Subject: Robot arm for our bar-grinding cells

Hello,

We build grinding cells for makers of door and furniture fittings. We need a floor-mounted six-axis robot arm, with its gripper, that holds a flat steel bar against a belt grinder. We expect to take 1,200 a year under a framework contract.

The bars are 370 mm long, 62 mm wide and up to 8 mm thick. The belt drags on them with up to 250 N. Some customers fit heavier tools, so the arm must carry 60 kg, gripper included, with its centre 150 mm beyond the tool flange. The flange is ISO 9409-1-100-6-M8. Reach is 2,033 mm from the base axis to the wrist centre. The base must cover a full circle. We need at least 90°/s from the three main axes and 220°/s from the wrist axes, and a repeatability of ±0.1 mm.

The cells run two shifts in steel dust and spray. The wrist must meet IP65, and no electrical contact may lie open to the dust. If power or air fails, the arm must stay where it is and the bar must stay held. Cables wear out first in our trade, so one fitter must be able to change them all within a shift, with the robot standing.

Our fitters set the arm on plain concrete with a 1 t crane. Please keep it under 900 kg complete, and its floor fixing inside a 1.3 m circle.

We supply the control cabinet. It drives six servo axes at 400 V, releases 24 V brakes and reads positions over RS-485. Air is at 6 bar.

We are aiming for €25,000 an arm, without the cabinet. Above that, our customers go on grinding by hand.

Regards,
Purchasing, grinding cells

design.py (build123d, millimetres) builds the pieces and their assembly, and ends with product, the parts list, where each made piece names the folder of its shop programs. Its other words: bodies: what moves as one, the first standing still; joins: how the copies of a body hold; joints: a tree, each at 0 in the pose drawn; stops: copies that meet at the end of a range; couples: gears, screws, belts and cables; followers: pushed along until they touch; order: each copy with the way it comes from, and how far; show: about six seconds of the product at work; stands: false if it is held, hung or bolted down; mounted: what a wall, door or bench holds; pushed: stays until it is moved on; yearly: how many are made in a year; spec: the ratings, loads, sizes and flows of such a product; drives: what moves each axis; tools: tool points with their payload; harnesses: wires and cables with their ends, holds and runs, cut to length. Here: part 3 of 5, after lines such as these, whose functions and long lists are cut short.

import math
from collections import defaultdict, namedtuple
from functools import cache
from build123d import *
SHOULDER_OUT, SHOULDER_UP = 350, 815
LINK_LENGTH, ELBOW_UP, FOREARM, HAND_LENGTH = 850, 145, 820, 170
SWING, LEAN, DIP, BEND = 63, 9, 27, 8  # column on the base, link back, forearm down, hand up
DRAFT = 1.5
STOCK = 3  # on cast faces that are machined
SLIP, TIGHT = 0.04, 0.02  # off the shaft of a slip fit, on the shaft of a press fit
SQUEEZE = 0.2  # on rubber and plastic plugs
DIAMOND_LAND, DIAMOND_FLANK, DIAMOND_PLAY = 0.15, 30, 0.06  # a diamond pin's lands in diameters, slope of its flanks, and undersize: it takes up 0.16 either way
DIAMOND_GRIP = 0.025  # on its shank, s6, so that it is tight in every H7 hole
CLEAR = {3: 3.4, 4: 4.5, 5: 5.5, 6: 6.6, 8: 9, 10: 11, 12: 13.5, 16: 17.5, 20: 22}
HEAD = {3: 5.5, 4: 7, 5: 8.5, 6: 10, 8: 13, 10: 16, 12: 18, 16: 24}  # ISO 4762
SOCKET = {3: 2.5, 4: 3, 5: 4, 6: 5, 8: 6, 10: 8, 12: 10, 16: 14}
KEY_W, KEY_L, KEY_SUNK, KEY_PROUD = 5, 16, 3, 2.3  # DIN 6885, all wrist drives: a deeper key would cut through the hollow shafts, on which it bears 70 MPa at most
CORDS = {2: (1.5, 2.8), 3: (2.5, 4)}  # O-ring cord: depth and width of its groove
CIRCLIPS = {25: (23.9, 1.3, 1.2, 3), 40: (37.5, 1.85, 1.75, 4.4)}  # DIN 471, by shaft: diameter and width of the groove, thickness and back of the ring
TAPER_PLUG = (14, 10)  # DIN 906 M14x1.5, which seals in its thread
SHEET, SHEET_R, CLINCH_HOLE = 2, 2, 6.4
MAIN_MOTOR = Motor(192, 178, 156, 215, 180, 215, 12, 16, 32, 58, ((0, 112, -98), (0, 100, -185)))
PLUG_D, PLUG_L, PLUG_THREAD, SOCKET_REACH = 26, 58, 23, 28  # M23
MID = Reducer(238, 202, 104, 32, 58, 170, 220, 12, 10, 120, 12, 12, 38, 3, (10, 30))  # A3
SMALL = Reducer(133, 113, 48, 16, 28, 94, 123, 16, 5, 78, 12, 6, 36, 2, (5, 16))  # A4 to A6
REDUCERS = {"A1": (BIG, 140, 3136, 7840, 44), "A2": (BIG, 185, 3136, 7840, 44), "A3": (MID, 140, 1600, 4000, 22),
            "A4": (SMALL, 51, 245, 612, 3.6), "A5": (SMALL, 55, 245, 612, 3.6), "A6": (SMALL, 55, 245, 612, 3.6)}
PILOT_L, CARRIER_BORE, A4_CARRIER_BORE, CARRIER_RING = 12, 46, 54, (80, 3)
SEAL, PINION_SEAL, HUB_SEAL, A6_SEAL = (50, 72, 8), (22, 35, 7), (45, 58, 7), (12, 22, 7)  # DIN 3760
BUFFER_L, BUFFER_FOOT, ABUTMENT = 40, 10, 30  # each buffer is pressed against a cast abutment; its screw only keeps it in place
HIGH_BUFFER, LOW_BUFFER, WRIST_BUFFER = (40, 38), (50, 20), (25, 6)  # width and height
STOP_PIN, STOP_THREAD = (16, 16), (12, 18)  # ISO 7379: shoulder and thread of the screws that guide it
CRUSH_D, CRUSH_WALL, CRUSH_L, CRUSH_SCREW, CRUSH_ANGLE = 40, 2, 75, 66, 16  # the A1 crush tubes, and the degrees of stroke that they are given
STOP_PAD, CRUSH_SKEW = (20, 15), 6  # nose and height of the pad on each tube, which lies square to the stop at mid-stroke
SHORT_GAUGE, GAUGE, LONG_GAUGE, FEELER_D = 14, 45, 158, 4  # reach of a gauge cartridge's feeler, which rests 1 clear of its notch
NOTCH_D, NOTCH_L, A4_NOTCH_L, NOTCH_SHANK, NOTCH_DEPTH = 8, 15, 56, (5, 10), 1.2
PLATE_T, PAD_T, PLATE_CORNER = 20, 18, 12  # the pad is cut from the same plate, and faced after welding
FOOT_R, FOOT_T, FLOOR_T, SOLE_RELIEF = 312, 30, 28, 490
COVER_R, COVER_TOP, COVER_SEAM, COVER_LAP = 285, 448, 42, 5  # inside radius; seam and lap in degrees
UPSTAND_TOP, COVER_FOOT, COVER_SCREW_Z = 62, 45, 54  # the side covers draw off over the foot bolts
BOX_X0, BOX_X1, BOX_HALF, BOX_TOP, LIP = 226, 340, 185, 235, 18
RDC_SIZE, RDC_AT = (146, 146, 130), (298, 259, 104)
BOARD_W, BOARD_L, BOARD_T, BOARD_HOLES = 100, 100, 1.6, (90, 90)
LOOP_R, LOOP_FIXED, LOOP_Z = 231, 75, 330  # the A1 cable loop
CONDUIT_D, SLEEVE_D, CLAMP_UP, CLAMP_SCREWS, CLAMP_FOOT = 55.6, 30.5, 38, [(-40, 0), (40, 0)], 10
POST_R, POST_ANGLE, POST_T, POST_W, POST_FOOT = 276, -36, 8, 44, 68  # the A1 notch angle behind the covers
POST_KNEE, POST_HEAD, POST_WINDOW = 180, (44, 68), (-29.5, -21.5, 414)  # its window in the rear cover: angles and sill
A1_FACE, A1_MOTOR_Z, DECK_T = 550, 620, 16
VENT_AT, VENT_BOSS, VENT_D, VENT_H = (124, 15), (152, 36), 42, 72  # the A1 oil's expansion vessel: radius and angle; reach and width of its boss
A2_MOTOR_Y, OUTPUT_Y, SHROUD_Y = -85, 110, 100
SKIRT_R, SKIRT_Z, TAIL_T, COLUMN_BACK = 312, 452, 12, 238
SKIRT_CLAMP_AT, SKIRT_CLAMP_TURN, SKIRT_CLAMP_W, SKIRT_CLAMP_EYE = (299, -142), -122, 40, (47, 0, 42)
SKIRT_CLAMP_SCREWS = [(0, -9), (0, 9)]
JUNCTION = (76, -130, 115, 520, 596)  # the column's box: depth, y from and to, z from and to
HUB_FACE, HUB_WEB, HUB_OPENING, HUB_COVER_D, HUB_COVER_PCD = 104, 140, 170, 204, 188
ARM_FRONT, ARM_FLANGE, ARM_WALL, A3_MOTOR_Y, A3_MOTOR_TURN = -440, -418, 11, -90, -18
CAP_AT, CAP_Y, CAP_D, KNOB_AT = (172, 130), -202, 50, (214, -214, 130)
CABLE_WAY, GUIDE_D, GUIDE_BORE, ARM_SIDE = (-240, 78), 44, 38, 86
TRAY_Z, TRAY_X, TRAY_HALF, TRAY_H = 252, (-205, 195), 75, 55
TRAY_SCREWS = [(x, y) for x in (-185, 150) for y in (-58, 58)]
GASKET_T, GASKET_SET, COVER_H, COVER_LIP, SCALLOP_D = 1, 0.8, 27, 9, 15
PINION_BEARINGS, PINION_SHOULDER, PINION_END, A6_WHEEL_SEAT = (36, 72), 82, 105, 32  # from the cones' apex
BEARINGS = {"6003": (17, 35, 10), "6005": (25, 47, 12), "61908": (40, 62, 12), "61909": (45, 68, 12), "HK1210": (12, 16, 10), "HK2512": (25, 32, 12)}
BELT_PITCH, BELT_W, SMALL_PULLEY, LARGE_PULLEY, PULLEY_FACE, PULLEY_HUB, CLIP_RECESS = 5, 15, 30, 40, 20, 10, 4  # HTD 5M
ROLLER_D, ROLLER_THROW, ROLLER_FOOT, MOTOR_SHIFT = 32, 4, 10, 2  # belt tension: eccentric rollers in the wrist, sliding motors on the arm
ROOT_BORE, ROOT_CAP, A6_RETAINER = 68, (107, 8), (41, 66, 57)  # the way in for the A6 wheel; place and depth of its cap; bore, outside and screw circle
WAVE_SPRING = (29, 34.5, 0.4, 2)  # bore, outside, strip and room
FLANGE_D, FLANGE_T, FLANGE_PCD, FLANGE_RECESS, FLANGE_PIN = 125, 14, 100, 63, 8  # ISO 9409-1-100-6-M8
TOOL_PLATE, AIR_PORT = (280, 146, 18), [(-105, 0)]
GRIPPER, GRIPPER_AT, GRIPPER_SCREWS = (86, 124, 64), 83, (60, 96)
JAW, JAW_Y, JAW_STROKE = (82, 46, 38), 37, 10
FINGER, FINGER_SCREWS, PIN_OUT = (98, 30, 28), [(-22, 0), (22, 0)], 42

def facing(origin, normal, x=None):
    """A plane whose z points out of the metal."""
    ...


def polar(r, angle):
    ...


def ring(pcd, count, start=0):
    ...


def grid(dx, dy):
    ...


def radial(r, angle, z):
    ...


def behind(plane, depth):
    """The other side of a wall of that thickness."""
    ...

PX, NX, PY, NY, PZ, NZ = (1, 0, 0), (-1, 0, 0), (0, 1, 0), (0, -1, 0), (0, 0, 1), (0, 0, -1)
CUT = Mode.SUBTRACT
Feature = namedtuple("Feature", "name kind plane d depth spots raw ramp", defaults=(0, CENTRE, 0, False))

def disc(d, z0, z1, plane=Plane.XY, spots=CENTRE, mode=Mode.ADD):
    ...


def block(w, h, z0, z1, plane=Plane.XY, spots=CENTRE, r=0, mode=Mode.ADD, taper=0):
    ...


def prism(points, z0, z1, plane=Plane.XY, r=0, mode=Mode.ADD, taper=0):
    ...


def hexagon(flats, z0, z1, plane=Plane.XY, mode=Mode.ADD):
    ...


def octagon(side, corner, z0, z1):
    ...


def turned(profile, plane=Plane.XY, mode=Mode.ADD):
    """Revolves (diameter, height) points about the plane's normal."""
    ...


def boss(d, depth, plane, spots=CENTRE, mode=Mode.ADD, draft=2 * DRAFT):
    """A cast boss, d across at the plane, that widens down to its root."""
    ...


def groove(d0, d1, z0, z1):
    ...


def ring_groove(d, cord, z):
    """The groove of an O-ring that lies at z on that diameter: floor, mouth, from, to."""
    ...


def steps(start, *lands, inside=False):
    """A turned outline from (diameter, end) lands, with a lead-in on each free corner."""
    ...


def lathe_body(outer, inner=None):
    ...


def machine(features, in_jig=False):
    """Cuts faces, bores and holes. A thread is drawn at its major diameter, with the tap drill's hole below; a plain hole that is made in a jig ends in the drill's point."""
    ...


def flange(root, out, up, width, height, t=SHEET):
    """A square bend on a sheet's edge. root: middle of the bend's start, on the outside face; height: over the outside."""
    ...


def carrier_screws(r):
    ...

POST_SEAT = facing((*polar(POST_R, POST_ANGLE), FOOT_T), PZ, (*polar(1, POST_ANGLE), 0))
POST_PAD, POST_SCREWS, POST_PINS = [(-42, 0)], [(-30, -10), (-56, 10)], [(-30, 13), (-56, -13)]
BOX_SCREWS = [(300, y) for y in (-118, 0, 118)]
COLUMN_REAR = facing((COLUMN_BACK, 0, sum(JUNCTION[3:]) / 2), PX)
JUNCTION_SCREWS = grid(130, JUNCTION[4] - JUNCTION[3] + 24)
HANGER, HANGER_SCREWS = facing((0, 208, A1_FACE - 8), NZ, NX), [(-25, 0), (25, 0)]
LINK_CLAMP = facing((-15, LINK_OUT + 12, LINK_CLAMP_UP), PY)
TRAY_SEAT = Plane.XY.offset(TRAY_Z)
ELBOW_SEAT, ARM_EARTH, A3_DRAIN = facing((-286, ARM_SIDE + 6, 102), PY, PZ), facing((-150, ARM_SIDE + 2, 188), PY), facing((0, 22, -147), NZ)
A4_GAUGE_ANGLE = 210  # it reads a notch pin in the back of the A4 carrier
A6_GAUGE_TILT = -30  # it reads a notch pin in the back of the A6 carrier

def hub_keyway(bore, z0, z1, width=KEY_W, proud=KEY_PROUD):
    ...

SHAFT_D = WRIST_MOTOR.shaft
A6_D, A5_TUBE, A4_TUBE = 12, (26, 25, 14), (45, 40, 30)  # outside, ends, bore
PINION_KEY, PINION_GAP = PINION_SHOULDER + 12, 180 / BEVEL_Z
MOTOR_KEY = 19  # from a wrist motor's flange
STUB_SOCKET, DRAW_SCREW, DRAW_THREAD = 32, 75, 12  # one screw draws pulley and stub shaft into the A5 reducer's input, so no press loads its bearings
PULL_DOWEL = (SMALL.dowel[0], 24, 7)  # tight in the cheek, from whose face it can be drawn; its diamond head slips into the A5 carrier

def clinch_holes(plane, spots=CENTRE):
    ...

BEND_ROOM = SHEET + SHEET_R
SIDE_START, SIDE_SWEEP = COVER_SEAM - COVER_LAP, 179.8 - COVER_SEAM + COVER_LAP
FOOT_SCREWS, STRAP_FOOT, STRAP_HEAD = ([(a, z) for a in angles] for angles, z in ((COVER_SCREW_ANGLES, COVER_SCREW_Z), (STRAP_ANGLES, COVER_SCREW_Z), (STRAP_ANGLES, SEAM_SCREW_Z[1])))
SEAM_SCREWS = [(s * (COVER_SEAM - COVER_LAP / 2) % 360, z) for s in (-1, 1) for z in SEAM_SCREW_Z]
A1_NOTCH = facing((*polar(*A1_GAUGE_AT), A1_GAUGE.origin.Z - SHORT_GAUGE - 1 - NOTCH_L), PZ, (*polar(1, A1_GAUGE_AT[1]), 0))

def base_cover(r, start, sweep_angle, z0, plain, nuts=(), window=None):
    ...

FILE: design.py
COVERS = {"Right cover": base_cover(COVER_R, SIDE_START, SIDE_SWEEP, COVER_FOOT, FOOT_SCREWS + STRAP_FOOT, SEAM_SCREWS + STRAP_HEAD),
          "Left cover": base_cover(COVER_R, 360 - SIDE_START - SIDE_SWEEP, SIDE_SWEEP, COVER_FOOT, FOOT_SCREWS + STRAP_FOOT, SEAM_SCREWS + STRAP_HEAD),
          "Seam strap": base_cover(COVER_R + SHEET, 170, 20, COVER_FOOT, STRAP_FOOT + STRAP_HEAD),
          "Rear cover": base_cover(COVER_R + SHEET, -COVER_SEAM, 2 * COVER_SEAM, BOX_TOP + 1, SEAM_SCREWS, window=POST_WINDOW)}


def make_rolled_cover(r, start, sweep_angle, z0, z1, window, holes):
    with BuildPart() as cover:
        with BuildSketch(Plane.XZ.rotated((0, 0, start))):
            with Locations((r, z0)):
                Rectangle(SHEET, z1 - z0, align=(Align.MIN, Align.MIN))
        revolve(axis=Axis.Z, revolution_arc=sweep_angle)
        if window:
            prism([(0, 0), polar(2 * r, window[0]), polar(2 * r, window[1])], window[2], z1, mode=CUT)
        machine(holes)
    return cover.part


PANEL = facing((BOX_X1, 0, 0), PX)
Inlet = namedtuple("Inlet", "at size window screws reach cable")
MOTOR_INLET = Inlet((-125, 135), (44, 140), (35, 112), grid(32, 130), 120, 25)  # size 24B
DATA_INLET = Inlet((-55, 115), (44, 93), (35, 65), grid(32, 83), 115, 9)  # size 10B
SHELL_FLANGE, SHELL_DEPTH = 3, 36  # of their back shells
TOOL_INLET, AIR_INLET, SPARE_INLET, EARTH_STUDS = (45, 165), (120, 150), (120, 85), [(-20, 195), (15, 195)]
M6_NUT, LOCK_WASHER = 5.2, 0.7
EARTH_LUG = SHEET + LOCK_WASHER + M6_NUT  # behind the panel
BOX_LID_SCREWS = [(x, s * y) for x, y in ((252, BOX_HALF - 11), (315, BOX_HALF - 11), (BOX_X1 - 11, 150), (BOX_X1 - 11, 50)) for s in (-1, 1)]  # the lid ties the panel to the sides
CORNER_GAP, LID_R = 0.3, COVER_R + SHEET + 0.3
BLANK_AT, BLANK_SIZE, BLANK_SCREWS = (302, 105), (26, 110), [(0, y) for y in (-42, 0, 42)]
BOX_SIDE = facing((RDC_AT[0], BOX_HALF - SHEET, RDC_AT[2]), NY)
RDC_SCREWS, RDC_WAY, RDC_WAY_D = [(-44, 25), (24, 25), (24, 95)], (-14, 84), 44


def make_connector_box():
    x1, half, top = BOX_X1 - BEND_ROOM, BOX_HALF - BEND_ROOM, BOX_TOP - SHEET
    middle, depth, low, high = (BOX_X0 + x1 - 2) / 2, x1 - 2 - BOX_X0, FOOT_T + BEND_ROOM + 1, top - BEND_ROOM
    with BuildPart() as box:
        block(x1 - BOX_X0, 2 * half, FOOT_T, FOOT_T + SHEET, spots=[((BOX_X0 + x1) / 2, 0)])
        disc(2 * COVER_R + 4 * SHEET, FOOT_T, FOOT_T + SHEET, mode=CUT)
        block(4, 4, FOOT_T, FOOT_T + SHEET, spots=[(x1, -half), (x1, half)], mode=CUT)  # corner reliefs
        flange((x1, 0, FOOT_T), PX, PZ, 2 * half - 4, high - 1 - FOOT_T)
        block(2 * BOX_HALF, high - 1 - low, -SHEET, 0, PANEL, [(0, (high - 1 + low) / 2)])
        block(2 * (BOX_HALF - LIP - 2 * CORNER_GAP), 2, -SHEET, 0, PANEL, [(0, high - 1)])
        flange((BOX_X1, 0, high), PZ, NX, 2 * (BOX_HALF - LIP - 2 * CORNER_GAP), LIP)
        for s in (-1, 1):
            flange((middle, s * half, FOOT_T), (0, s, 0), PZ, depth, high - FOOT_T)
            flange((middle + 5, s * BOX_HALF, high), PZ, (0, -s, 0), depth - 10, LIP)
            block(BEND_ROOM - CORNER_GAP, SHEET, low, high - 1, spots=[(x1 - CORNER_GAP / 2, s * (BOX_HALF - SHEET / 2))])  # the side runs on to the panel and shuts the corner
            block(LIP - 1, BEND_ROOM + 1, -SHEET, 0, PANEL, [(s * (BOX_HALF - (LIP - 1) / 2), (top + high - 1) / 2)])
        disc(CLEAR[6], FOOT_T, FOOT_T + SHEET, spots=BOX_SCREWS, mode=CUT)
        for inlet in (MOTOR_INLET, DATA_INLET):
            block(*inlet.window, -SHEET, 0, PANEL, [inlet.at], r=2, mode=CUT)
            disc(CLEAR[4], -SHEET, 0, PANEL, [(inlet.at[0] + x, inlet.at[1] + y) for x, y in inlet.screws], CUT)
        disc(CLEAR[6], -SHEET, 0, PANEL, EARTH_STUDS, CUT)
        disc(20.5, -SHEET, 0, PANEL, [TOOL_INLET], CUT)
        disc(16.5, -SHEET, 0, PANEL, [AIR_INLET, SPARE_INLET], CUT)
        disc(CLEAR[5], -SHEET, 0, BOX_SIDE, RDC_SCREWS, CUT)
        disc(RDC_WAY_D + 4, -SHEET, 0, BOX_SIDE, [RDC_WAY], CUT)
        machine(CONNECTOR_BOX_NUTS)
    return box.part


CONNECTOR_BOX_NUTS = [clinch_holes(Plane.XY.offset(BOX_TOP - SHEET), BOX_LID_SCREWS)]


def make_connector_lid():
    with BuildPart() as lid:
        block(BOX_X1 - BOX_X0, 2 * BOX_HALF, 0, SHEET, spots=[((BOX_X0 + BOX_X1) / 2, 0)], r=2)
        disc(2 * LID_R, 0, SHEET, mode=CUT)  # its edge lies under the rear cover
        disc(CLEAR[5], 0, SHEET, spots=BOX_LID_SCREWS, mode=CUT)
        disc(CLEAR[4], 0, SHEET, Plane((*BLANK_AT, 0)), BLANK_SCREWS, CUT)
        disc(16.5, 0, SHEET, Plane((*BLANK_AT, 0)), [(x, y / 2) for x, y in BLANK_SCREWS[::2]], CUT)  # for further glands
    return lid.part


def make_blanking_plate():
    with BuildPart() as plate:
        block(*BLANK_SIZE, 0, SHEET, r=3)
        disc(CLEAR[4], 0, SHEET, spots=BLANK_SCREWS, mode=CUT)
    return plate.part


BOX_GASKET = [(x, s * y) for s in (-1, 1) for x, y in ((BOX_X1, BOX_HALF), (BOX_X0 + 10, BOX_HALF), (BOX_X0 + 10, BOX_HALF - LIP), (BOX_X1 - LIP, BOX_HALF - LIP))[::s]]


def make_box_gasket():
    with BuildPart() as gasket:
        prism(BOX_GASKET, 0, GASKET_T, r=2)
        disc(CLEAR[5], 0, GASKET_T, spots=BOX_LID_SCREWS, mode=CUT)
    return gasket.part


def make_foam_strip():  # shuts the gap between a side of the connector box and the round cover
    half = (BOX_TOP - FOOT_T) / 2 - 6
    with BuildPart() as strip:
        prism([(-7, 0), (-2, -6), (8, -6), (8, 0)], -half, half)  # squeezed from 5.4 to 3.8 in the gap
    return strip.part


RDC_TOP, RDC_FLOOR = Plane.XY.offset(RDC_SIZE[2]), Plane.XY.offset(14)
RDC_WALL = facing((0, BOX_HALF - RDC_AT[1], 0), NY)
RDC_LID_SCREWS = grid(RDC_SIZE[0] - 16, RDC_SIZE[1] - 16)
BOARD_BOX_FEATURES = [Feature("lid screws", "tap", RDC_TOP, 5, 12, RDC_LID_SCREWS),
                      Feature("board seats", "drill", RDC_FLOOR.offset(STOCK), 14, STOCK, grid(*BOARD_HOLES), raw=1),
                      Feature("board screws", "tap", RDC_FLOOR, 4, 8, grid(*BOARD_HOLES)),
                      Feature("fixing screws", "tap", RDC_WALL, 5, 14, RDC_SCREWS),
                      Feature("cable way", "bore", RDC_WALL, RDC_WAY_D, 14, [RDC_WAY])]


@cache
def board_box_casting():
    w, l, h = RDC_SIZE
    down = behind(RDC_TOP, -STOCK)
    with BuildPart() as box:
        block(w, l, 0, h + STOCK, down, r=8, taper=DRAFT)
        block(w - 24, 22, 0, h + STOCK, down, [(0, l / 2 - 4)], taper=DRAFT)  # pad against the connector box
        with BuildSketch(down) as room:
            Rectangle(w - 10, l - 10)
            with Locations(*grid(w, l)):
                RectangleRounded(28, 28, 6, mode=CUT)
        extrude(room.sketch, h + STOCK - 6, taper=DRAFT, mode=CUT)
        boss(10, 12, RDC_FLOOR.offset(STOCK), grid(*BOARD_HOLES))
    return box.part


def make_board_box():
    with BuildPart() as box:
        add(board_box_casting())
        split(bisect_by=RDC_TOP, keep=Keep.BOTTOM)
        split(bisect_by=RDC_WALL, keep=Keep.BOTTOM)
        machine(BOARD_BOX_FEATURES)
    return box.part


def make_board_lid():
    with BuildPart() as lid:
        block(*RDC_SIZE[:2], 0, SHEET, r=8)
        disc(CLEAR[5], 0, SHEET, spots=RDC_LID_SCREWS, mode=CUT)
    return lid.part


LID_WINDOW = [(s * x, s * y) for s in (1, -1) for x, y in ((68, -50), (68, 50), (50, 68), (-50, 68))]


def make_lid_gasket():
    with BuildPart() as gasket:
        block(*RDC_SIZE[:2], 0, GASKET_T, r=8)
        prism(LID_WINDOW, 0, GASKET_T, r=4, mode=CUT)
        disc(CLEAR[5], 0, GASKET_T, spots=RDC_LID_SCREWS, mode=CUT)
    return gasket.part


def make_resolver_board():
    with BuildPart() as board:
        block(BOARD_W, BOARD_L, 0, BOARD_T)
        disc(4.3, 0, BOARD_T, spots=grid(*BOARD_HOLES), mode=CUT)
    return board.part

JUNCTION_SIDE = facing((COLUMN_BACK + JUNCTION[0] / 2 - 2, JUNCTION[1], COLUMN_REAR.origin.Z), NY)
JUNCTION_TOP, SPARE_SCREWS = Plane((COLUMN_BACK + JUNCTION[0] / 2 + 8, -10, JUNCTION[4]), PY, PZ), [(-48, 17), (48, -17)]
JUNCTION_NUTS = [clinch_holes(JUNCTION_TOP, SPARE_SCREWS)]
GLAND_THREAD = 50


def make_column_box():
    depth, y0, y1, z0, z1 = JUNCTION
    x, y, z, wide, high = COLUMN_BACK + depth, (y0 + y1) / 2, (z0 + z1) / 2, y1 - y0 - 2 * BEND_ROOM, z1 - z0 - 2 * BEND_ROOM
    with BuildPart() as box:
        block(wide, high, -SHEET, 0, facing((x, y, z), PX))
        block(2, 2, -SHEET, 0, facing((x, y, z), PX), grid(wide, high), mode=CUT)  # corner reliefs
        for s in (-1, 1):
            flange((x, y + s * wide / 2, z), (0, s, 0), NX, high - 2, depth - 1)
            flange((x, y, z + s * high / 2), (0, 0, s), NX, wide - 2, depth - BEND_ROOM)
            flange((COLUMN_BACK + BEND_ROOM, y, z + s * (high / 2 + SHEET_R)), NX, (0, 0, s), wide - 2, 24)
        disc(CLEAR[6], 0, SHEET, COLUMN_REAR, JUNCTION_SCREWS, CUT)
        disc(GLAND_THREAD + 0.5, -SHEET, 0, JUNCTION_SIDE, mode=CUT)
        machine(JUNCTION_NUTS)
    return box.part


def make_hub_cover():
    with BuildPart() as cover:
        disc(HUB_COVER_D, 0, SHEET)
        disc(CLEAR[5], 0, SHEET, spots=ring(HUB_COVER_PCD, 6), mode=CUT)
        disc(26, 0, SHEET, spots=[(0, MID.pcd / 2)], mode=CUT)  # clears the A3 gauge
    return cover.part


# Angles that carry a cable clamp; the foot lies on z = 0
ANGLE_T, ELBOW_CLAMP_OUT, ELBOW_CLAMP_TURN = 6, 106, 15
LOOP_CLAMP = facing((0, LOOP_R - CLAMP_UP - HANGER.origin.Y, HANGER.origin.Z - LOOP_Z), PY, PZ)
ELBOW_CLAMP = facing((0, ELBOW_CLAMP_OUT, LINK_CLAMP.origin.Y + 2 * CLAMP_UP - ELBOW_SEAT.origin.Y), NZ, (*polar(1, ELBOW_CLAMP_TURN), 0))


def angle_holes(clamp):
    return [Feature("foot screws", "drill", behind(Plane.XY, 0), CLEAR[8], ANGLE_T + 1, HANGER_SCREWS), Feature("clamp screws", "tap", behind(clamp, ANGLE_T), 6, ANGLE_T + 3, CLAMP_SCREWS)]


def foot_and_leg(width, reach, height):
    block(width, reach + 14 - 2 * ANGLE_T, 0, ANGLE_T, spots=[(0, (14 - reach) / 2 + ANGLE_T)])
    flange((0, 2 * ANGLE_T - reach, 0), NY, PZ, width, height, ANGLE_T)


def make_loop_angle():
    with BuildPart() as angle:
        foot_and_leg(72, ANGLE_T - LOOP_CLAMP.origin.Y, LOOP_CLAMP.origin.Z + 52)
        machine(angle_holes(LOOP_CLAMP))
    return angle.part


POST_TIP = POST_SEAT.to_local_coords(A1_NOTCH.origin)
NOTCH_ANGLE_FEATURES = [Feature("notch pin", "ream", Plane(POST_TIP), NOTCH_SHANK[0], POST_T + 2),
                        Feature("dowels", "ream", Plane.XY.offset(POST_T), SMALL.dowel[0], POST_T + 2, POST_PINS),
                        Feature("screw holes", "drill", Plane.XY.offset(POST_T), CLEAR[8], POST_T + 1, POST_SCREWS)]


def make_notch_angle():  # carries the A1 notch pin; it is dowelled to the base casting and touches no cover
    bend, half, (y0, y1), (x, y, z) = 2 * POST_T, POST_W / 2, POST_HEAD, POST_TIP
    with BuildPart() as angle:
        block(POST_FOOT - bend, POST_W, 0, POST_T, spots=[(-(POST_FOOT + bend) / 2, 0)])
        flange((-bend, 0, 0), PX, PZ, POST_W, POST_KNEE, POST_T)
        prism([(-half, POST_KNEE), (half, POST_KNEE), (y1, z - 100), (y1, z - bend), (y0, z - bend), (y0, z - 50)], -POST_T, 0, Plane.YZ)  # leans over the motor cables
        flange((-POST_T, (y0 + y1) / 2, z - bend), PZ, PX, y1 - y0, bend + 2, POST_T)
        prism([(POST_T + 2, y0), (x + 12, y - 8), (x + 12, y + 10), (x - 6, y + 10), (POST_T + 2, y1)], z - POST_T, z)
        machine(NOTCH_ANGLE_FEATURES)
    return angle.part


DRIVER_HOLES = Feature("way for the driver", "drill", Plane.XY.offset(ELBOW_CLAMP.origin.Z + ANGLE_T), 14, ANGLE_T + 1, HANGER_SCREWS)


def make_elbow_angle():
    width, reach, leg = 100, 30, ELBOW_CLAMP.origin.Z - ANGLE_T
    with BuildPart() as angle:
        foot_and_leg(width, reach, leg)
        flange((0, -reach, leg), PZ, PY, width, reach + ELBOW_CLAMP_OUT + 26, ANGLE_T)  # reaches over the link, so that the cable loop lies flat on it
        machine([*angle_holes(ELBOW_CLAMP), DRIVER_HOLES])
    return angle.part


TRAY_FLOOR, TRAY_WALL, TRAY_FRONT = TRAY_SEAT.offset(SHEET), facing((0, -TRAY_HALF, TRAY_Z), NY), facing((TRAY_X[0], 0, TRAY_Z), NX)
VALVES_AT, MODULE_AT, UNIT_SCREWS = (-75, -18), (75, -8), [(-58, 0), (58, 0)]
SUPPLY_AT, VALVE_PLUG_AT, SPARE_AT, HOUSING_AT, COUPLER_UP, CLIP_AT = (-168, 26), (-78, 26), (4, 28), (150, 24), 76, (172, 30)
HOUSING_SCREWS, SOCKET_SCREWS, TIE_X = [(-36, -12), (-36, 12)], grid(30, 30), 120
TRAY_NUTS = [clinch_holes(TRAY_FLOOR, [(x + dx, y) for x, y in (VALVES_AT, MODULE_AT) for dx, _ in UNIT_SCREWS] + [CLIP_AT]),
             clinch_holes(TRAY_WALL, [(HOUSING_AT[0] + x, HOUSING_AT[1] + y) for x, y in HOUSING_SCREWS])]


def make_valve_tray():
    x0, half = TRAY_X[0] + BEND_ROOM, TRAY_HALF - BEND_ROOM
    with BuildPart() as tray:
        block(TRAY_X[1] - x0, 2 * half, 0, SHEET, TRAY_SEAT, [((x0 + TRAY_X[1]) / 2, 0)])
        for s in (-1, 1):
            flange(((x0 + TRAY_X[1]) / 2, s * half, TRAY_Z), (0, s, 0), PZ, TRAY_X[1] - x0, TRAY_H if s < 0 else LIP - 2)
        flange((x0, 0, TRAY_Z), NX, PZ, 126, COUPLER_UP + 20)
        for s in (-1, 1):
            prism([(s * 63, -16), (s * 63, -COUPLER_UP - 20), (s * 18, -COUPLER_UP - 20)], -SHEET, 0, TRAY_FRONT, mode=CUT)
        block(6, 3, 0, SHEET, TRAY_SEAT, [(x0, -64.5), (x0, 64.5)], mode=CUT)  # bend reliefs
        block(14, 4, 0, SHEET, TRAY_SEAT, [(x, half - 8) for x in (-TIE_X, TIE_X)], mode=CUT)  # slots for cable ties
        disc(CLEAR[8], 0, SHEET, TRAY_SEAT, TRAY_SCREWS, CUT)
        disc(16.5, -SHEET, 0, TRAY_WALL, [SUPPLY_AT, VALVE_PLUG_AT], CUT)
        disc(20.5, -SHEET, 0, TRAY_WALL, [SPARE_AT], CUT)
        disc(CLEAR[4], -SHEET, 0, TRAY_WALL, [(SPARE_AT[0] + x, SPARE_AT[1] + y) for x, y in SOCKET_SCREWS], CUT)
        disc(16.5, -SHEET, 0, TRAY_FRONT, [(0, -COUPLER_UP)], CUT)
        machine(TRAY_NUTS)
    return tray.part


# ================================================================ bought: motors, reducers, belts, bearings
def rotor_outline(m, gap=0):
    """Bearing necks, magnet drum, brake disc and resolver."""
    neck, l = m.shaft + 6, m.length
    lands = [(neck, -0.14 * l), (0.5 * m.body, -0.6 * l), (neck, -0.7 * l), (0.6 * m.body, -0.74 * l), (neck, -0.84 * l), (0.3 * m.body, -0.92 * l)]
    ends = [5] + [z + (gap if a < b else -gap) for (a, z), (b, _) in zip(lands, lands[1:] + [(0, 0)])]
    return [(0, 5), *[(d + 2 * gap, z) for (d, _), z0, z1 in zip(lands, ends, ends[1:]) for z in (z0, z1)], (0, ends[-1])]


def motor_sockets(m, way):
    """The mouths of the power and resolver sockets, turned to point that way."""
    return [facing(Vector(at) + Vector(way) * (SOCKET_REACH - 10), way) for at in m.sockets]


def make_motor(m, way, shift=0):
    """shift: the flange of a motor that tensions a belt has slots."""
    cap_z = 0.2 * m.length - m.length
    with BuildPart() as motor:
        octagon(m.flange, 0.07 * m.flange, -m.plate, 0)
        octagon(m.body, 0.14 * m.body, cap_z, -m.plate)
        octagon(m.cap, 0.26 * m.cap, -m.length, cap_z)
        chamfer(motor.faces().sort_by(Axis.Z)[0].edges(), 3)
        disc(HEAD[m.screw] + 5, -m.length, -m.plate, spots=ring(m.pcd, 4, 45), mode=CUT)  # flutes behind the screws
        for spot in ring(0.86 * m.cap, 4, 45):  # the end cap's own screws
            seat = facing((*spot, 6 - m.length), NZ)
            disc(HEAD[5] + 3, 0, 6, seat, mode=CUT)
            disc(HEAD[5], 0, 5, seat)
            hexagon(SOCKET[5], 2, 5, seat, CUT)
        for k in range(4):
            block(0.36 * m.body, 0.46 * m.length, -1.5, 0, Plane(Rot(0, 0, 90 * k) * facing((0, m.body / 2, -0.42 * m.length), PY).location), r=5, mode=CUT)
        disc(m.spigot - SLIP, 0, 3.5)
        turned([(0, -m.length), (0.24 * m.cap, -m.length), (0.22 * m.cap, -m.length - 0.08 * m.cap), (0, -m.length - 0.08 * m.cap)])  # cap over the shaft's release square
        with BuildSketch() as holes:
            with Locations(*ring(m.pcd, 4, 45)):
                SlotCenterToCenter(2 * shift, CLEAR[m.screw]) if shift else Circle(CLEAR[m.screw] / 2)
        extrude(holes.sketch, -m.plate, mode=CUT)
        for at, mouth in zip(m.sockets, motor_sockets(m, way)):
            block(32, 32, -at[1] + m.cap / 2 - 6, -16, facing(at, PY), r=4)
            disc(PLUG_D - 4, -18, 0, facing(at, PY))
            disc(PLUG_D, -32, 0, mouth)
            disc(PLUG_THREAD, 0, 10, mouth)
        turned(rotor_outline(m, 0.3), mode=CUT)
    return motor.part


def make_rotor(m):
    main = m is MAIN_MOTOR
    with BuildPart() as rotor:
        turned([(0, m.shaft_l), (m.shaft - 1, m.shaft_l), (m.shaft - SLIP, m.shaft_l - 0.5), (m.shaft - SLIP, 3), (m.shaft + 6, 3), *rotor_outline(m)[2:]])
        with BuildSketch(facing((m.shaft / 2 - KEY_SUNK, 0, 31 if main else MOTOR_KEY), PX, PZ)):  # the key comes with the motor
            SlotOverall(*((45, 10) if main else (KEY_L, KEY_W)))
        extrude(amount=6 if main else KEY_W)
    return rotor.part


def carrier_outline(r, gap):
    """The carrier's outside: two main bearings with the pin ring between them."""
    d, waist = r.out_d + 2 * gap, 0.9 * r.out_d + 2 * gap
    return [(d, -0.26 * r.length - gap), (waist, -0.34 * r.length - gap), (waist, -0.66 * r.length + gap), (d, -0.74 * r.length + gap)]


def case_ring(axis):
    """Where the O-ring lies on the pilot by which the case is centred."""
    r = REDUCERS[axis][0]
    return PILOT_L / 2 - r.front if axis == "A4" else -PILOT_L / 2 - r.seat


def make_reducer_case(axis):
    r = REDUCERS[axis][0]
    nose, back, pilot = -8 if r.od > 200 else -4, r.pilot - 14, r.pilot - SLIP
    with BuildPart() as case:
        turned([(r.out_d + 0.4, -r.length), (back, -r.length), (back, -r.seat - PILOT_L), (pilot - 1, -r.seat - PILOT_L), (pilot, 0.5 - r.seat - PILOT_L), (pilot, -r.seat), (r.od, -r.seat), (r.od, -r.front),
                (pilot, -r.front), (pilot, nose - 1), (pilot - 2, nose), (r.out_d + 0.4, nose), *carrier_outline(r, 0.2)])
        if axis == "A5":
            turned([(back, 0), (back, -2), (0, -2), (0, -0.8), (r.out_d + 0.4, -0.8), (r.out_d + 0.4, 0)], Plane.XY.offset(-r.length))  # end cover
        disc(CLEAR[r.screw], -r.seat, -r.front, spots=ring(r.pcd, r.count, 180 / r.count), mode=CUT)
        seat = facing((0, 0, -r.front), PZ) if axis == "A4" else facing((0, 0, -r.seat), NZ)
        disc(r.dowel[0], -r.dowel[1] / 2 - 0.5, 0, seat, [(-r.pcd / 2, 0)], CUT)  # blind, so that the diamond pin is captive
        disc(r.dowel[0], -r.seat, -r.front, spots=[(r.pcd / 2, 0)], mode=CUT)
        disc(NOTCH_SHANK[0], -r.seat, -r.front, spots=ring(r.pcd, 2, 90), mode=CUT)
        groove(*ring_groove(r.pilot, r.cord, case_ring(axis)))
    return case.part


def make_reducer_carrier(axis):
    r, recess = REDUCERS[axis][0], A4_CARRIER_BORE if axis == "A4" else CARRIER_BORE
    with BuildPart() as carrier:
        turned([(recess, 0), (r.out_d - 1, 0), (r.out_d - SLIP, -0.5), *carrier_outline(r, -SLIP / 2), (r.out_d - SLIP, -r.length), (r.bore, -r.length),
                (r.bore, -0.6 * r.length), (r.bore + 12, -0.6 * r.length), (r.bore + 12, -0.4 * r.length), (r.bore, -0.4 * r.length), (r.bore, -6), (recess, -6)])
        disc(*((CLEAR[r.out_screw], -r.length) if axis == "A4" else (r.out_screw, -2 * r.out_screw)), 0, spots=carrier_screws(r), mode=CUT)
        disc(r.dowel[0], -r.dowel[1] / 2, 0, spots=ring(r.out_pcd, 2), mode=CUT)
        if axis == "A1":
            (bore, cord), (depth, width) = CARRIER_RING, CORDS[CARRIER_RING[1]]
            groove(bore + cord - width, bore + cord + width, -depth, 0)
        elif r is not SMALL:
            turned([(TAPER_PLUG[0], -6), (r.bore, -6), (r.bore, -18), (TAPER_PLUG[0], -18)])  # the oil is filled up to a plug in the centre
        elif axis != "A5":
            disc(NOTCH_SHANK[0], -r.length, NOTCH_SHANK[1] + 1 - r.length, spots=[polar(r.out_pcd / 2, -(A4_GAUGE_ANGLE if axis == "A4" else A6_GAUGE_TILT))], mode=CUT)
    return carrier.part


def make_reducer_input(axis):
    r = REDUCERS[axis][0]
    with BuildPart() as shaft:
        disc(r.bore - 0.4, -r.length - 0.5, -20 if axis in ("A2", "A3") else -6.5)
        disc(r.bore + 11.6, 0.2 - 0.6 * r.length, -0.2 - 0.4 * r.length)  # sun gear
        if r is not SMALL:
            motor = {"A1": facing((0, 0, A1_MOTOR_Z - A1_FACE), NZ), "A2": Plane.XY.offset(A2_MOTOR_Y - OUTPUT_Y), "A3": Plane.XY.offset(A3_MOTOR_Y - OUTPUT_Y)}[axis]
            turned([(MAIN_MOTOR.shaft + 1, 6), (SEAL[0] - 3, 6), (SEAL[0], 10), (SEAL[0], 66), (r.bore - 0.4, 66), (r.bore - 0.4, 100), (0, 100), (0, 60), (MAIN_MOTOR.shaft, 60), (MAIN_MOTOR.shaft, 6.5)], motor)
            block(20, 10, 6, 58, motor, [(9.3, 0)], mode=CUT)
        elif axis == "A4":
            disc(A4_TUBE[1] + 12, -r.length - 32, -r.length - 0.5)
            turned([(0, -32), (A4_TUBE[1] + 3, -32), (A4_TUBE[1], -29), (A4_TUBE[1], -4), (0, -4)], Plane.XY.offset(-r.length), CUT)  # a long lead-in, as the shaft enters out of sight
            hub_keyway(A4_TUBE[1], -r.length - 32, -r.length - 4)
            disc(31, -r.length - 4, 0, mode=CUT)
        elif axis == "A5":
            disc(SHAFT_D, -STUB_SOCKET, 0, mode=CUT)
            hub_keyway(SHAFT_D, -STUB_SOCKET, 0)
            disc(5, -STUB_SOCKET - DRAW_THREAD, -STUB_SOCKET, mode=CUT)
        else:
            end = PINION_SHOULDER + 1 + FLANGE_T - HAND_LENGTH
            disc(26, end, -r.length)
            disc(SHAFT_D, end, end + 23, mode=CUT)
            hub_keyway(SHAFT_D, end, end + 23)
    return shaft.part


def pitch_radius(teeth):
    return teeth * BELT_PITCH / (2 * math.pi)


PULLEY_L, PULLEY_RECESS = PULLEY_HUB + PULLEY_FACE, PINION_END - PINION_SHOULDER + 0.5
PULLEYS = {"Wrist pulley": (SMALL_PULLEY, SHAFT_D, 22, "end screw"), "Motor pulley": (SMALL_PULLEY, SHAFT_D, 33, "set screw"),  # teeth, bore, hub, what keeps it on
           "A4 pulley": (LARGE_PULLEY, A4_TUBE[1], 58, "set screw"), "A5 pulley": (LARGE_PULLEY, A5_TUBE[1], 44, "circlips")}


def make_pulley(teeth, bore, hub, kept_by, flanged=True):
    """A motor's pulley has no flanges, and a lead-in, so that it slides into its belt."""
    r = pitch_radius(teeth) - 0.57
    with BuildPart() as pulley:
        disc(hub, 0, PULLEY_HUB + 1.5)
        for z in (PULLEY_HUB, PULLEY_L - 1.5) * flanged:
            disc(2 * r + 5, z, z + 1.5)
        with BuildSketch(Plane.XY.offset(PULLEY_HUB + 1.5)):
            Circle(r)
            with PolarLocations(r - 0.45, teeth):
                Circle(1.7, mode=CUT)
        extrude(amount=PULLEY_FACE - 1.5)
        if not flanged:
            turned([(2 * r - 3, PULLEY_L), (2 * r + 1, PULLEY_L), (2 * r + 1, PULLEY_L - 2)], mode=CUT)
        disc(bore, 0, PULLEY_L, mode=CUT)
        hub_keyway(bore, 0, PULLEY_L)
        if kept_by == "set screw":
            disc(5, -hub / 2, 1, radial(hub / 2, 0, PULLEY_HUB / 2), mode=CUT)
        elif kept_by == "circlips":
            for z in (0, PULLEY_L - CLIP_RECESS):
                disc(bore + 11, z, z + CLIP_RECESS, mode=CUT)
        else:
            disc(24, PULLEY_RECESS, PULLEY_L, mode=CUT)  # end washer
    return pulley.part


def make_tension_roller():
    with BuildPart() as roller:
        disc(20, 0, 3, spots=[(ROLLER_THROW, 0)])
        disc(ROLLER_D, 3, 20, spots=[(ROLLER_THROW, 0)])
        hexagon(17, 20, 22.5)
        disc(CLEAR[6], 0, ROLLER_FOOT, mode=CUT)
        disc(HEAD[6] + 1, ROLLER_FOOT, 22.5, mode=CUT)
    return roller.part


def make_belt(first, second, centres, roller=None):
    """Anticlockwise round both pulleys and, if there is one, clockwise round the roller, which bears on its back."""
    back, land, tooth, tooth_r = 1.17, -0.57, -1.05, 1.5  # from the pitch line
    wheels = [(Vector(0, 0), pitch_radius(first)), (Vector(centres, 0), pitch_radius(second)), *([(Vector(roller), -ROLLER_D / 2 - back)] if roller else [])]
    leaves = [math.degrees(math.atan2((b - a).Y, (b - a).X) - math.acos((ra - rb) / (b - a).length)) for (a, ra), (b, rb) in zip(wheels, wheels[1:] + wheels)]

    def loop(out):
        arcs = [Edge.make_three_point_arc(*[at + Vector(polar(r + out, start + t * ((end - start) % math.copysign(360, r)))) for t in (0, 0.5, 1)])
                for (at, r), start, end in zip(wheels, leaves[-1:] + leaves, leaves)]
        return [edge for arc, following in zip(arcs, arcs[1:] + arcs) for edge in (arc, Edge.make_line(arc @ 1, following @ 0))]

    teeth, run, line = [], math.radians(leaves[-1] % 360 - 180) * wheels[0][1], loop(0)
    stretch = math.remainder(sum(edge.length for edge in line), BELT_PITCH)
    for edge, beside in zip(line, loop(tooth)):
        length = edge.length - stretch * (edge is line[-1])
        teeth += [beside @ ((k * BELT_PITCH - run) / length) for k in range(math.ceil(run / BELT_PITCH), math.ceil((run + length) / BELT_PITCH))]
        run += length
    band = Face(Wire(loop(back)), [Wire(loop(land))])
    with BuildPart() as belt:
        with BuildSketch():
            add(band)
            with Locations(*teeth):
                Circle(tooth_r)
        extrude(amount=BELT_W / 2, both=True)
    return belt.part


def make_bearing_ring(name, inner):
    bore, outside, width = BEARINGS[name]
    race = bore + 0.32 * (outside - bore) + (0 if inner else 0.1)
    groove = [(race, width), (race, 0.75 * width), (race - 0.12 * (outside - bore), width / 2), (race, 0.25 * width), (race, 0)]
    with BuildPart() as bearing:
        turned([(bore if inner else outside, 0), (bore if inner else outside, width), *groove])
    return bearing.part


def round_piece(*profile):
    with BuildPart() as piece:
        turned(profile)
    return piece.part


def make_washer(bore, outside, thickness):
    return round_piece((bore, 0), (outside, 0), (outside, thickness), (bore, thickness))


def make_shaft_seal(bore, outside, width):  # the oil is below z = 0
    t = min(2, (outside - bore) / 8)
    return round_piece((bore + t, width), (outside + SQUEEZE, width), (outside + SQUEEZE, 0), (outside - 2 * t, 0), (outside - 2 * t, width - 2), (bore + 3 * t, width - 2),
                       (bore + 3 * t, 1), (bore + t, 1), (bore - SQUEEZE, 2.5), (bore + t, 4))


def make_wave_spring():
    bore, outside, strip, room = WAVE_SPRING
    sections = [Plane.XZ.rotated((0, 0, a)) * Pos((bore + outside) / 4, room / 2 + ((room - strip) / 2 + 0.1) * math.sin(math.radians(3 * a))) * Face.make_rect((outside - bore) / 2, strip) for a in range(10, 351, 10)]
    with BuildPart() as spring:
        loft(sections)
    return spring.part


def make_circlip(d):
    floor, _, thickness, back = CIRCLIPS[d]
    eyes = [(floor / 2 + 2.6, y) for y in (-3.2, 3.2)]
    with BuildPart() as clip:
        disc(floor + 1.5 * back, 0, thickness, spots=[(-back / 4, 0)])
        disc(4.8, 0, thickness, spots=eyes)
        disc(floor, 0, thickness, mode=CUT)
        block(d, 1.8, 0, thickness, spots=[(d / 2, 0)], mode=CUT)
        disc(2, 0, thickness, spots=eyes, mode=CUT)
    return clip.part


# ================================================================ bought: fasteners and fittings
def make_screw(d, length):  # ISO 4762
    with BuildPart() as screw:
        turned([(0, -length), (d - 1.2, -length), (d, 0.6 - length), (d, 0), (HEAD[d], 0), (HEAD[d], 0.9 * d), (HEAD[d] - 0.2 * d, d), (0, d)])
        hexagon(SOCKET[d], 0.45 * d, d, mode=CUT)
    return screw.part


def make_bolt(d, length):  # ISO 4017
    with BuildPart() as bolt:
        hexagon(1.5 * d, 0, 0.625 * d)
        turned([(0, 0), (1.8 * d, 0), (1.8 * d, 0.52 * d), (1.5 * d, 0.625 * d), (0, 0.625 * d)], mode=Mode.INTERSECT)
        turned([(0, -length), (d - 1.2, -length), (d, 0.6 - length), (d, 0), (0, 0)])
    return bolt.part


def make_nut(d, flats, height):
    with BuildPart() as nut:
        hexagon(flats, 0, height)
        disc(d, 0, height, mode=CUT)
    return nut.part


def make_clinch_nut():  # M5
    return round_piece((5, -1.4), (CLINCH_HOLE + TIGHT, -1.4), (CLINCH_HOLE + TIGHT, 0), (8.7, 0), (8.7, 2.7), (5, 2.7))


def make_earth_stud():
    with BuildPart() as stud:
        hexagon(10, 0, 5)
        disc(6, -18, 14)
    return stud.part


def make_set_screw():  # ISO 4026 M5x6
    with BuildPart() as screw:
        turned([(0, -6), (3.8, -6), (5, -5.4), (5, 0), (0, 0)])
        hexagon(2.5, -2.3, 0, mode=CUT)
    return screw.part


def make_pin(d, length):
    return round_piece((0, 0), (0.8 * d, 0), (d, 0.1 * d), (d, length - 0.1 * d), (0.8 * d, length), (0, length))


def make_diamond_pin(d, length, head):  # a round press-fit shank, and a head that bears on two lands
    across, land, slope = d - DIAMOND_PLAY, DIAMOND_LAND * d / 2, math.tan(math.radians(DIAMOND_FLANK))
    tip = math.sqrt((across / 2) ** 2 - land ** 2) + land / slope
    with BuildPart() as pin:
        turned([(0, 0), (0.8 * d, 0), (d + DIAMOND_GRIP, 0.1 * d), (d + DIAMOND_GRIP, length - head), (across, length - head), (across, length - 0.2 * d), (0.75 * d, length), (0, length)])
        with BuildSketch(Plane.XY.offset(length - head)) as relief:
            Circle(2 * d)
            Polygon((tip * slope, 0), (0, tip), (-tip * slope, 0), (0, -tip), align=None, mode=CUT)
        extrude(relief.sketch, head, mode=CUT)
    return pin.part


def make_shoulder_screw():  # ISO 7379
    (d, length), (m, reach) = STOP_PIN, STOP_THREAD
    top = length + 11
    with BuildPart() as screw:
        turned([(0, -reach), (m - 2, -reach), (m, 1 - reach), (m, 0), (d, 0), (d, length), (HEAD[d], length), (HEAD[d], top - 1), (HEAD[d] - 2, top), (0, top)])
        hexagon(8, top - 6.6, top, mode=CUT)
    return screw.part


def make_pull_dowel():
    with BuildPart() as pin:
        add(make_diamond_pin(*PULL_DOWEL))
        disc(3, 0, 6, mode=CUT)
    return pin.part


def make_key():
    with BuildPart() as key:
        with BuildSketch():
            SlotOverall(KEY_L, KEY_W)
        extrude(amount=KEY_W)
    return key.part


def make_buffer(wide, high):
    with BuildPart() as buffer:
        block(BUFFER_L, wide, 0, high, r=4)
        disc(CLEAR[6], 0, BUFFER_FOOT, mode=CUT)
        disc(HEAD[6] + 1, BUFFER_FOOT, high, mode=CUT)
    return buffer.part


def make_stop_pad():
    (nose, high), spigot = STOP_PAD, CRUSH_D - 2 * CRUSH_WALL + SQUEEZE
    return round_piece((0, -8), (spigot - 2, -8), (spigot, -6), (spigot, 0), (CRUSH_D, 0), (CRUSH_D, high - 5), (nose, high), (0, high))


def make_wrist_buffer():
    d, high = WRIST_BUFFER
    return round_piece((0, -10), (6, -10), (6, 0), (d, 0), (d, high - 1), (d - 2, high), (0, high))


def make_gauge(reach):
    with BuildPart() as gauge:
        hexagon(19, 0, 8)
        turned([(0, -reach), (FEELER_D, 3 - reach), (FEELER_D, -10), (12, -10), (12, 8), (17, 8), (17, 20), (14, 22), (0, 22)])
    return gauge.part


def make_taper_plug():
    d, length = TAPER_PLUG
    with BuildPart() as plug:
        lathe_body(steps(-length, (d, 0)))
        hexagon(7, -5, 0, mode=CUT)
    return plug.part


def make_oil_plug():
    with BuildPart() as plug:
        turned([(0, -12), (16, -12), (16, 0), (22, 0), (22, 3), (0, 3)])
        hexagon(8, -4, 3, mode=CUT)
    return plug.part


def make_oil_vessel():
    """The A1 bath is filled to this vessel's floor, above seal and upper bearing; its 1.3 litres grow by 36 cm3 over 40 K."""
    with BuildPart() as vessel:
        hexagon(22, 0, 6)
        turned([(0, -12), (16, -12), (16, 6), (VENT_D, 6), (VENT_D, VENT_H - 8), (20, VENT_H - 8), (20, VENT_H), (0, VENT_H)])
        turned([(0, -12), (8, -12), (8, 7.5), (VENT_D - 3, 7.5), (VENT_D - 3, VENT_H - 9.5), (8, VENT_H - 9.5), (8, VENT_H - 2), (0, VENT_H - 2)], mode=CUT)
        disc(2, -10, 10, Plane.YZ, [(0, VENT_H - 5)], CUT)  # breathes through the filter in its cap
    return vessel.part


def make_belt_cap():
    d = CAP_D
    return round_piece((d - 4, -10), (d + SQUEEZE, -10), (d + SQUEEZE, 0), (d + 8, 0), (d + 8, 2), (d + 2, 4), (0, 4), (0, -2), (d - 4, -2))


def make_sealing_cap():
    d, depth = ROOT_BORE + 0.3, ROOT_CAP[1]
    return round_piece((d - 2, -depth), (d, -depth), (d, 0), (0, 0), (0, -1), (d - 2, -1))


SLIT = 0.2  # by which a grommet is opened and laid round the cables, once their plugs have passed its hole


def make_grommet(hole, bundle, head):
    with BuildPart() as grommet:
        turned([(hole - 4, -10), (hole + SQUEEZE, -10), (hole + SQUEEZE, 0), (head, 0), (head - 4, 5), (bundle + 8, 8), (bundle, 4), (bundle, -2)])
        block(SLIT, head, -10, 8, spots=[(0, -head / 2)], mode=CUT)
    return grommet.part


BEND_D, BEND_R, BEND_TURN, BEND_MOUTH, ELBOW_BUNDLE = 42, 50, 15, (76, 0, 55), 24


def make_cable_elbow():
    x, _, z = BEND_MOUTH
    with BuildPart() as elbow:
        turned([(0, -10), (GUIDE_BORE + SQUEEZE, -10), (GUIDE_BORE + SQUEEZE, 0), (64, 0), (60, z - BEND_R), (0, z - BEND_R)])
        with BuildLine(Plane.XZ) as path:
            arc = TangentArc((0, z - BEND_R), (BEND_R, z), tangent=(0, 1))
            Line(arc @ 1, (x + 8, z))
        for d, mode in ((BEND_D, Mode.ADD), (BEND_D - 9, CUT)):
            with BuildSketch(Plane.XY.offset(z - BEND_R)) as section:
                Circle(d / 2)
            sweep(section.sketch, path.wire(), mode=mode)
        disc(BEND_D - 9, -10, z - BEND_R, mode=CUT)
        turned([(ELBOW_BUNDLE, -6), (BEND_D - 4, -9), (BEND_D - 4, 8), (ELBOW_BUNDLE, 8)], facing(BEND_MOUTH, PX))  # the collar that grips the cables
        prism([(0, -10), (x + 8, -10), (x + 8, z), (BEND_R / 2, z), (0, z - BEND_R / 2)], -SLIT / 2, SLIT / 2, Plane.XZ, mode=CUT)
    return elbow.part


def make_hose_clamp():
    with BuildPart() as clamp:
        disc(BEND_D + 1.2, -4.5, 4.5)
        block(16, 8, -5, 5, spots=[(0, BEND_D / 2 + 3)], r=2)
        hexagon(7, 8, 13, facing((0, BEND_D / 2 + 3.5, 0), PX))
        disc(BEND_D - SQUEEZE, -5, 5, mode=CUT)
    return clamp.part


def make_clamp(d):
    with BuildPart() as clamp:
        block(92, 26, 0, CLAMP_FOOT, r=6)
        block(d, 26, 0, CLAMP_UP)
        disc(d + 12, -13, 13, Plane.XZ, [(0, CLAMP_UP)])
        disc(d, -13, 13, Plane.XZ, [(0, CLAMP_UP)], CUT)
        disc(CLEAR[6], 0, CLAMP_FOOT, spots=CLAMP_SCREWS, mode=CUT)
    return clamp.part


def make_skirt_clamp():
    d, half, eye = CONDUIT_D, SKIRT_CLAMP_W / 2, facing(SKIRT_CLAMP_EYE, PY)
    x, _, z = SKIRT_CLAMP_EYE
    with BuildPart() as clamp:
        prism([(-8, 0), (x, 0), (x, z), (12, z - 12), (-8, 12)], 4 - half, half - 4, Plane.XZ, r=3)
        block(14, 16, z, z + d / 2 + 14, spots=[(x - 4, 0)], r=3)  # lug and screw that shut it
        disc(8.5, x, x + 8, Plane.YZ, [(0, z + d / 2 + 9)])
        disc(d + 8, -half, half, eye)
        turned([(0, -half), (d + 5, -half), (d + 1.5, 4 - half), (d, 10 - half), (d, half - 10), (d + 1.5, half - 4), (d + 5, half), (0, half)], eye, CUT)
        disc(6, 0, 12, spots=SKIRT_CLAMP_SCREWS, mode=CUT)
    return clamp.part


def make_conduit_gland():
    with BuildPart() as gland:
        hexagon(CONDUIT_D + 6, 0, 6)
        turned([(0, -9), (GLAND_THREAD, -9), (GLAND_THREAD, 6), (CONDUIT_D + 10, 6), (CONDUIT_D + 10, 20), (0, 20)])
        disc(GLAND_THREAD - 6, -9, 6, mode=CUT)
        disc(CONDUIT_D, 6, 20, mode=CUT)
    return gland.part


def make_motor_plug():
    with BuildPart() as plug:
        turned([(PLUG_THREAD, 0), (PLUG_D + 2, 0), (PLUG_D + 2, 18), (PLUG_D - 2, 19), (PLUG_D - 2, 24), (PLUG_D, 25), (PLUG_D, PLUG_L - 14), (18, PLUG_L - 12), (18, PLUG_L), (0, PLUG_L), (0, 10), (PLUG_THREAD, 10)])
        hexagon(22, PLUG_L - 11, PLUG_L - 2)
    return plug.part


def make_inlet(inlet):
    """A rectangular panel connector with its hood latched on; the cable to the cabinet is left out."""
    (w, h), (iw, ih) = inlet.size, inlet.window
    with BuildPart() as housing:
        block(w, h, 0, 5, r=4)
        block(w, ih + 6, 5, 28, r=5)
        prism([(ih / 2 + 1, 28), (ih / 2 + 1, 0.6 * inlet.reach), (0.2 * ih, inlet.reach), (-ih / 2 - 1, inlet.reach), (-ih / 2 - 1, 28)], 1 - w / 2, w / 2 - 1, Plane.YZ, r=4)
        block(w + 8, 8, 16, 44, spots=[(0, s * 0.36 * ih) for s in (-1, 1)])  # latches
        for s in (-1, 1):  # and their rollers
            disc(8, -w / 2 - 4, w / 2 + 4, Plane.YZ, [(s * (ih / 2 + 1), 43)])
            for side in (-1, 1):
                block(3, 0.14 * ih + 6, 38, 48, spots=[(side * (w / 2 + 2.5), s * (0.43 * ih - 1))])
        outlet = facing((0, -ih / 2 - 1, inlet.reach - 24), NY)
        if inlet is MOTOR_INLET:  # an M40 elbow gland leads the thick cable off level, 66 above the floor plate
            knee = Plane(outlet.offset(30).origin)
            hexagon(w - 2, 0, 8, outlet)
            disc(38, 8, 30, outlet)
            turned([(0, -20), (26, -20), (40, -12), (40, 38), (inlet.cable, 38), (inlet.cable, 30), (0, 30)], knee)
            hexagon(w, 23, 35, knee)
        else:
            hexagon(w - 14, 0, 18, outlet)
            disc(inlet.cable, 12, 18, outlet, mode=CUT)
        block(iw - 2, ih - 2, 0, 20, mode=CUT)
        disc(CLEAR[4], 0, 5, spots=inlet.screws, mode=CUT)
    return housing.part


def make_insert(inlet):
    with BuildPart() as insert:
        block(inlet.window[0] - 2, inlet.window[1] - 2, -8, 20)
    return insert.part


def make_back_shell(inlet):
    (w, h), (iw, ih) = inlet.size, inlet.window
    with BuildPart() as shell:
        block(w, h, 0, SHELL_FLANGE, r=4)
        block(w - 2, ih + 6, SHELL_FLANGE, SHELL_DEPTH, r=5)
        block(iw, ih, 0, SHELL_DEPTH - 10, mode=CUT)
        disc(CLEAR[4], 0, SHELL_FLANGE, spots=inlet.screws, mode=CUT)
    return shell.part


def make_bulkhead(thread, body, out, inside, elbow=0):
    """A fitting through a sheet at z = 0: so far outside and inside, with a side outlet if it is an elbow."""
    with BuildPart() as fitting:
        hexagon(thread + 6, 0, 5)
        turned([(0, -inside), (thread, -inside), (thread, 5), (body, 5), (body, 0.6 * out), (body - 3, 0.6 * out + 1), (body - 3, out), (0, out)])
        if elbow:
            disc(body - 5, 0, elbow, facing((0, 0, out - body / 2), PY))
    return fitting.part


def make_capped_socket():
    with BuildPart() as socket:
        block(40, 40, 0, 3, r=4)
        turned([(0, -12), (20, -12), (20, 3), (31, 3), (31, 20), (28, 22), (0, 22)])
        disc(CLEAR[4], 0, 3, spots=SOCKET_SCREWS, mode=CUT)
    return socket.part


VALVE_INLET, VALVE_OUTLET = (46, -6, 82), (-42, 30, 80)
VALVE_SOCKET = facing((VALVE_PLUG_AT[0] - VALVES_AT[0], 0, VALVE_PLUG_AT[1] - SHEET), NY)


def make_valve_terminal():
    with BuildPart() as terminal:
        block(130, 60, 0, 6, r=4)
        block(102, 76, 6, 40, r=3)
        block(100, 70, 40, 66, r=3)
        hexagon(15, 60, VALVE_INLET[2], Plane((*VALVE_INLET[:2], 0)))
        disc(14, 60, VALVE_OUTLET[2], spots=[VALVE_OUTLET[:2]])
        disc(18, 30, TRAY_HALF - SHEET - 1 + VALVES_AT[1], VALVE_SOCKET)
        disc(12, 42, 60, VALVE_SOCKET, mode=CUT)
        disc(CLEAR[5], 0, 6, spots=UNIT_SCREWS, mode=CUT)
    return terminal.part


def make_valve_plug():  # M12, angled
    with BuildPart() as plug:
        turned([(0, -14), (12, -14), (12, -3), (15, -3), (15, 2), (20, 2), (20, 10), (16, 11), (16, 26), (0, 26)])
        disc(13, 0, 24, facing((0, 0, 18), PY))
    return plug.part

MODULE_TOP, MODULE_REAR = (36, 18, 94), (62, 28, 60)


def make_io_module():
    with BuildPart() as module:
        block(130, 40, 0, 6, r=4)
        block(102, 80, 6, 80, r=8)
        fillet(module.faces().sort_by(Axis.Z)[-1].edges(), 5)
        hexagon(15, 80, MODULE_TOP[2], Plane((*MODULE_TOP[:2], 0)))
        hexagon(19, -13, 0, facing(MODULE_REAR, PX))
        disc(CLEAR[5], 0, 6, spots=UNIT_SCREWS, mode=CUT)
    return module.part


HOUSING_ENDS = ((-28, 0, 28), (92, 0, 28))


def make_tool_connector():
    with BuildPart() as housing:
        block(70, 40, 0, 6, spots=[(-8, 0)], r=3)
        block(22, 46, 4, 52, spots=[(-9, 0)], r=3)
        block(66, 42, 4, 50, spots=[(35, 0)], r=5)
        block(8, 52, 2, 55, spots=[(6, 0)], r=2)  # latch
        hexagon(17, -9, 0, facing(HOUSING_ENDS[0], NX))
        hexagon(32, -25, -14, facing(HOUSING_ENDS[1], PX))
        disc(34, -14, 0, facing(HOUSING_ENDS[1], PX))
        disc(CLEAR[5], 0, 6, spots=HOUSING_SCREWS, mode=CUT)
    return housing.part


def make_spare_socket():
    with BuildPart() as socket:
        block(110, 44, 0, 6, r=4)
        block(82, 44, 6, 50, r=5)
        block(86, 48, 50, 66, r=6)
        block(60, 8, 30, 72, spots=[(0, -24), (0, 24)], r=2)
        hexagon(20, 0, 18, facing((-41, 0, 32), NX))
        with BuildSketch(facing((-59, 0, 32), NX)) as elbow:  # from its gland down to the box
            Circle(6)
        revolve(elbow.sketch, Axis((-59, 0, 0), NY), 90)
        disc(CLEAR[5], 0, 6, spots=SPARE_SCREWS, mode=CUT)
    return socket.part


CLIP_EYE, GREY_CONDUIT = (44, 10, 76), 31


def make_conduit_clip():
    with BuildPart() as clip:
        block(62, 22, 0, 6, spots=[(21, 3)], r=5)
        block(16, 18, 0, CLIP_EYE[2], spots=[CLIP_EYE[:2]])
        disc(GREY_CONDUIT + 10, -10, 10, facing(CLIP_EYE, PX))
        disc(GREY_CONDUIT, -10, 10, facing(CLIP_EYE, PX), mode=CUT)
        disc(CLEAR[5], 0, 6, mode=CUT)
    return clip.part


GRIPPER_INLET, GRIPPER_OUTLET = (facing((s * (GRIPPER[0] / 2 + 6), -36, 26 - 5 * s), (s, 0, 0)) for s in (-1, 1))
GRIPPER_PORT, O_RING = [(AIR_PORT[0][0] + GRIPPER_AT, 0)], (12, 2, 1.6)  # air enters from the plate; bore, cord and depth of the seat


def make_o_ring(bore, cord):
    with BuildPart() as seal:
        Torus((bore + cord) / 2, cord / 2)
    return seal.part


def make_hose_fitting():
    with BuildPart() as fitting:
        hexagon(14, 0, 6)
        turned([(0, -8), (10, -8), (10, 6), (13, 6), (13, 22), (0, 22)])
        disc(6, -8, 22, mode=CUT)
    return fitting.part


def make_gripper_body():
    w, l, h = GRIPPER
    with BuildPart() as body:
        block(w, l, 0, h, r=5)
        prism([(-20, h), (-20, h - 6), (-28, h - 6), (-28, h - 16), (28, h - 16), (28, h - 6), (20, h - 6), (20, h)], -l, l, Plane.XZ, mode=CUT)  # T-slot of the jaws
        block(18, l - 6, h - 26, h - 16, mode=CUT)  # way of their racks
        for z in (20, 42):  # seams of the foot and of the guide
            with BuildSketch(Plane.XY.offset(z)) as seam:
                Rectangle(w + 2, l + 2)
                RectangleRounded(w - 1.2, l - 1.2, 4.4, mode=CUT)
            extrude(seam.sketch, 0.8, mode=CUT)
        disc(8, 0, 18, spots=grid(*GRIPPER_SCREWS), mode=CUT)
        disc(O_RING[0] + 2 * O_RING[1], 0, O_RING[2], spots=GRIPPER_PORT, mode=CUT)
        disc(6, 0, 14, spots=GRIPPER_PORT, mode=CUT)
        for port in (GRIPPER_INLET, GRIPPER_OUTLET):
            disc(14, -11, 0, port)
    return body.part


def make_gripper_jaw():
    with BuildPart() as jaw:
        block(*JAW[:2], 0.2, JAW[2], r=4)
        chamfer(jaw.faces().sort_by(Axis.Z)[-1].edges(), 2)
        prism([(-19.9, 1), (-19.9, -6.1), (-27.9, -6.1), (-27.9, -15.9), (27.9, -15.9), (27.9, -6.1), (19.9, -6.1), (19.9, 1)], -JAW[1] / 2, JAW[1] / 2, Plane.XZ)
        block(8, 16, -17, -15, spots=[(4.5, 2)])
        block(8, 68, -25.5, -16.5, spots=[(4.5, -24)])
        for s in (-1, 1):
            block(38, 20, -3, 0, facing((0, s * JAW[1] / 2, JAW[2] / 2), (0, s, 0)), r=2, mode=CUT)
        disc(8, JAW[2] - 18, JAW[2], spots=FINGER_SCREWS, mode=CUT)
    return jaw.part


# ================================================================ where everything goes, in the order of assembly
COLUMN = Pos(0, 0, PLATE_T + PAD_T)
BASE = COLUMN * Rot(0, 0, -SWING)
LINK = COLUMN * Pos(-SHOULDER_OUT, 0, SHOULDER_UP) * Rot(0, LEAN, 0)
ARM = LINK * Pos(0, 0, LINK_LENGTH) * Rot(0, -LEAN - DIP, 0)
WRIST = ARM * Pos(-FOREARM, 0, ELBOW_UP)
HAND = WRIST * Rot(0, BEND, 0)
TOOL = HAND * facing((-HAND_LENGTH, 0, 0), NX, PZ).location
SHAFTS = ARM * facing((0, 0, ELBOW_UP), PX, NZ).location
FLIP = Rot(180, 0, 0)
MESH_TURN = PINION_GAP - BEND  # the hand's pinion rolls on the trunnion's as the hand bends

PLACES, BODIES, JOINS, BONDS = defaultdict(list), defaultdict(list), [], {}


def point(place, *xyz):
    return [round(v, 3) for v in (place * Pos(*xyz or (0, 0, 0))).position]


def heading(place, way=PZ):
    return [round(v, 6) for v in (place * Pos(*way)).position - place.position]


def on(frame, plane, spot=(0, 0), turn=0):
    return frame * plane.location * Pos(*spot) * Rot(0, 0, turn)


def place_of(copy):
    piece, _, number = copy.rpartition("-")
    return PLACES[piece][int(number) - 1]


def last(piece):
    return f"{piece}-{len(PLACES[piece])}"
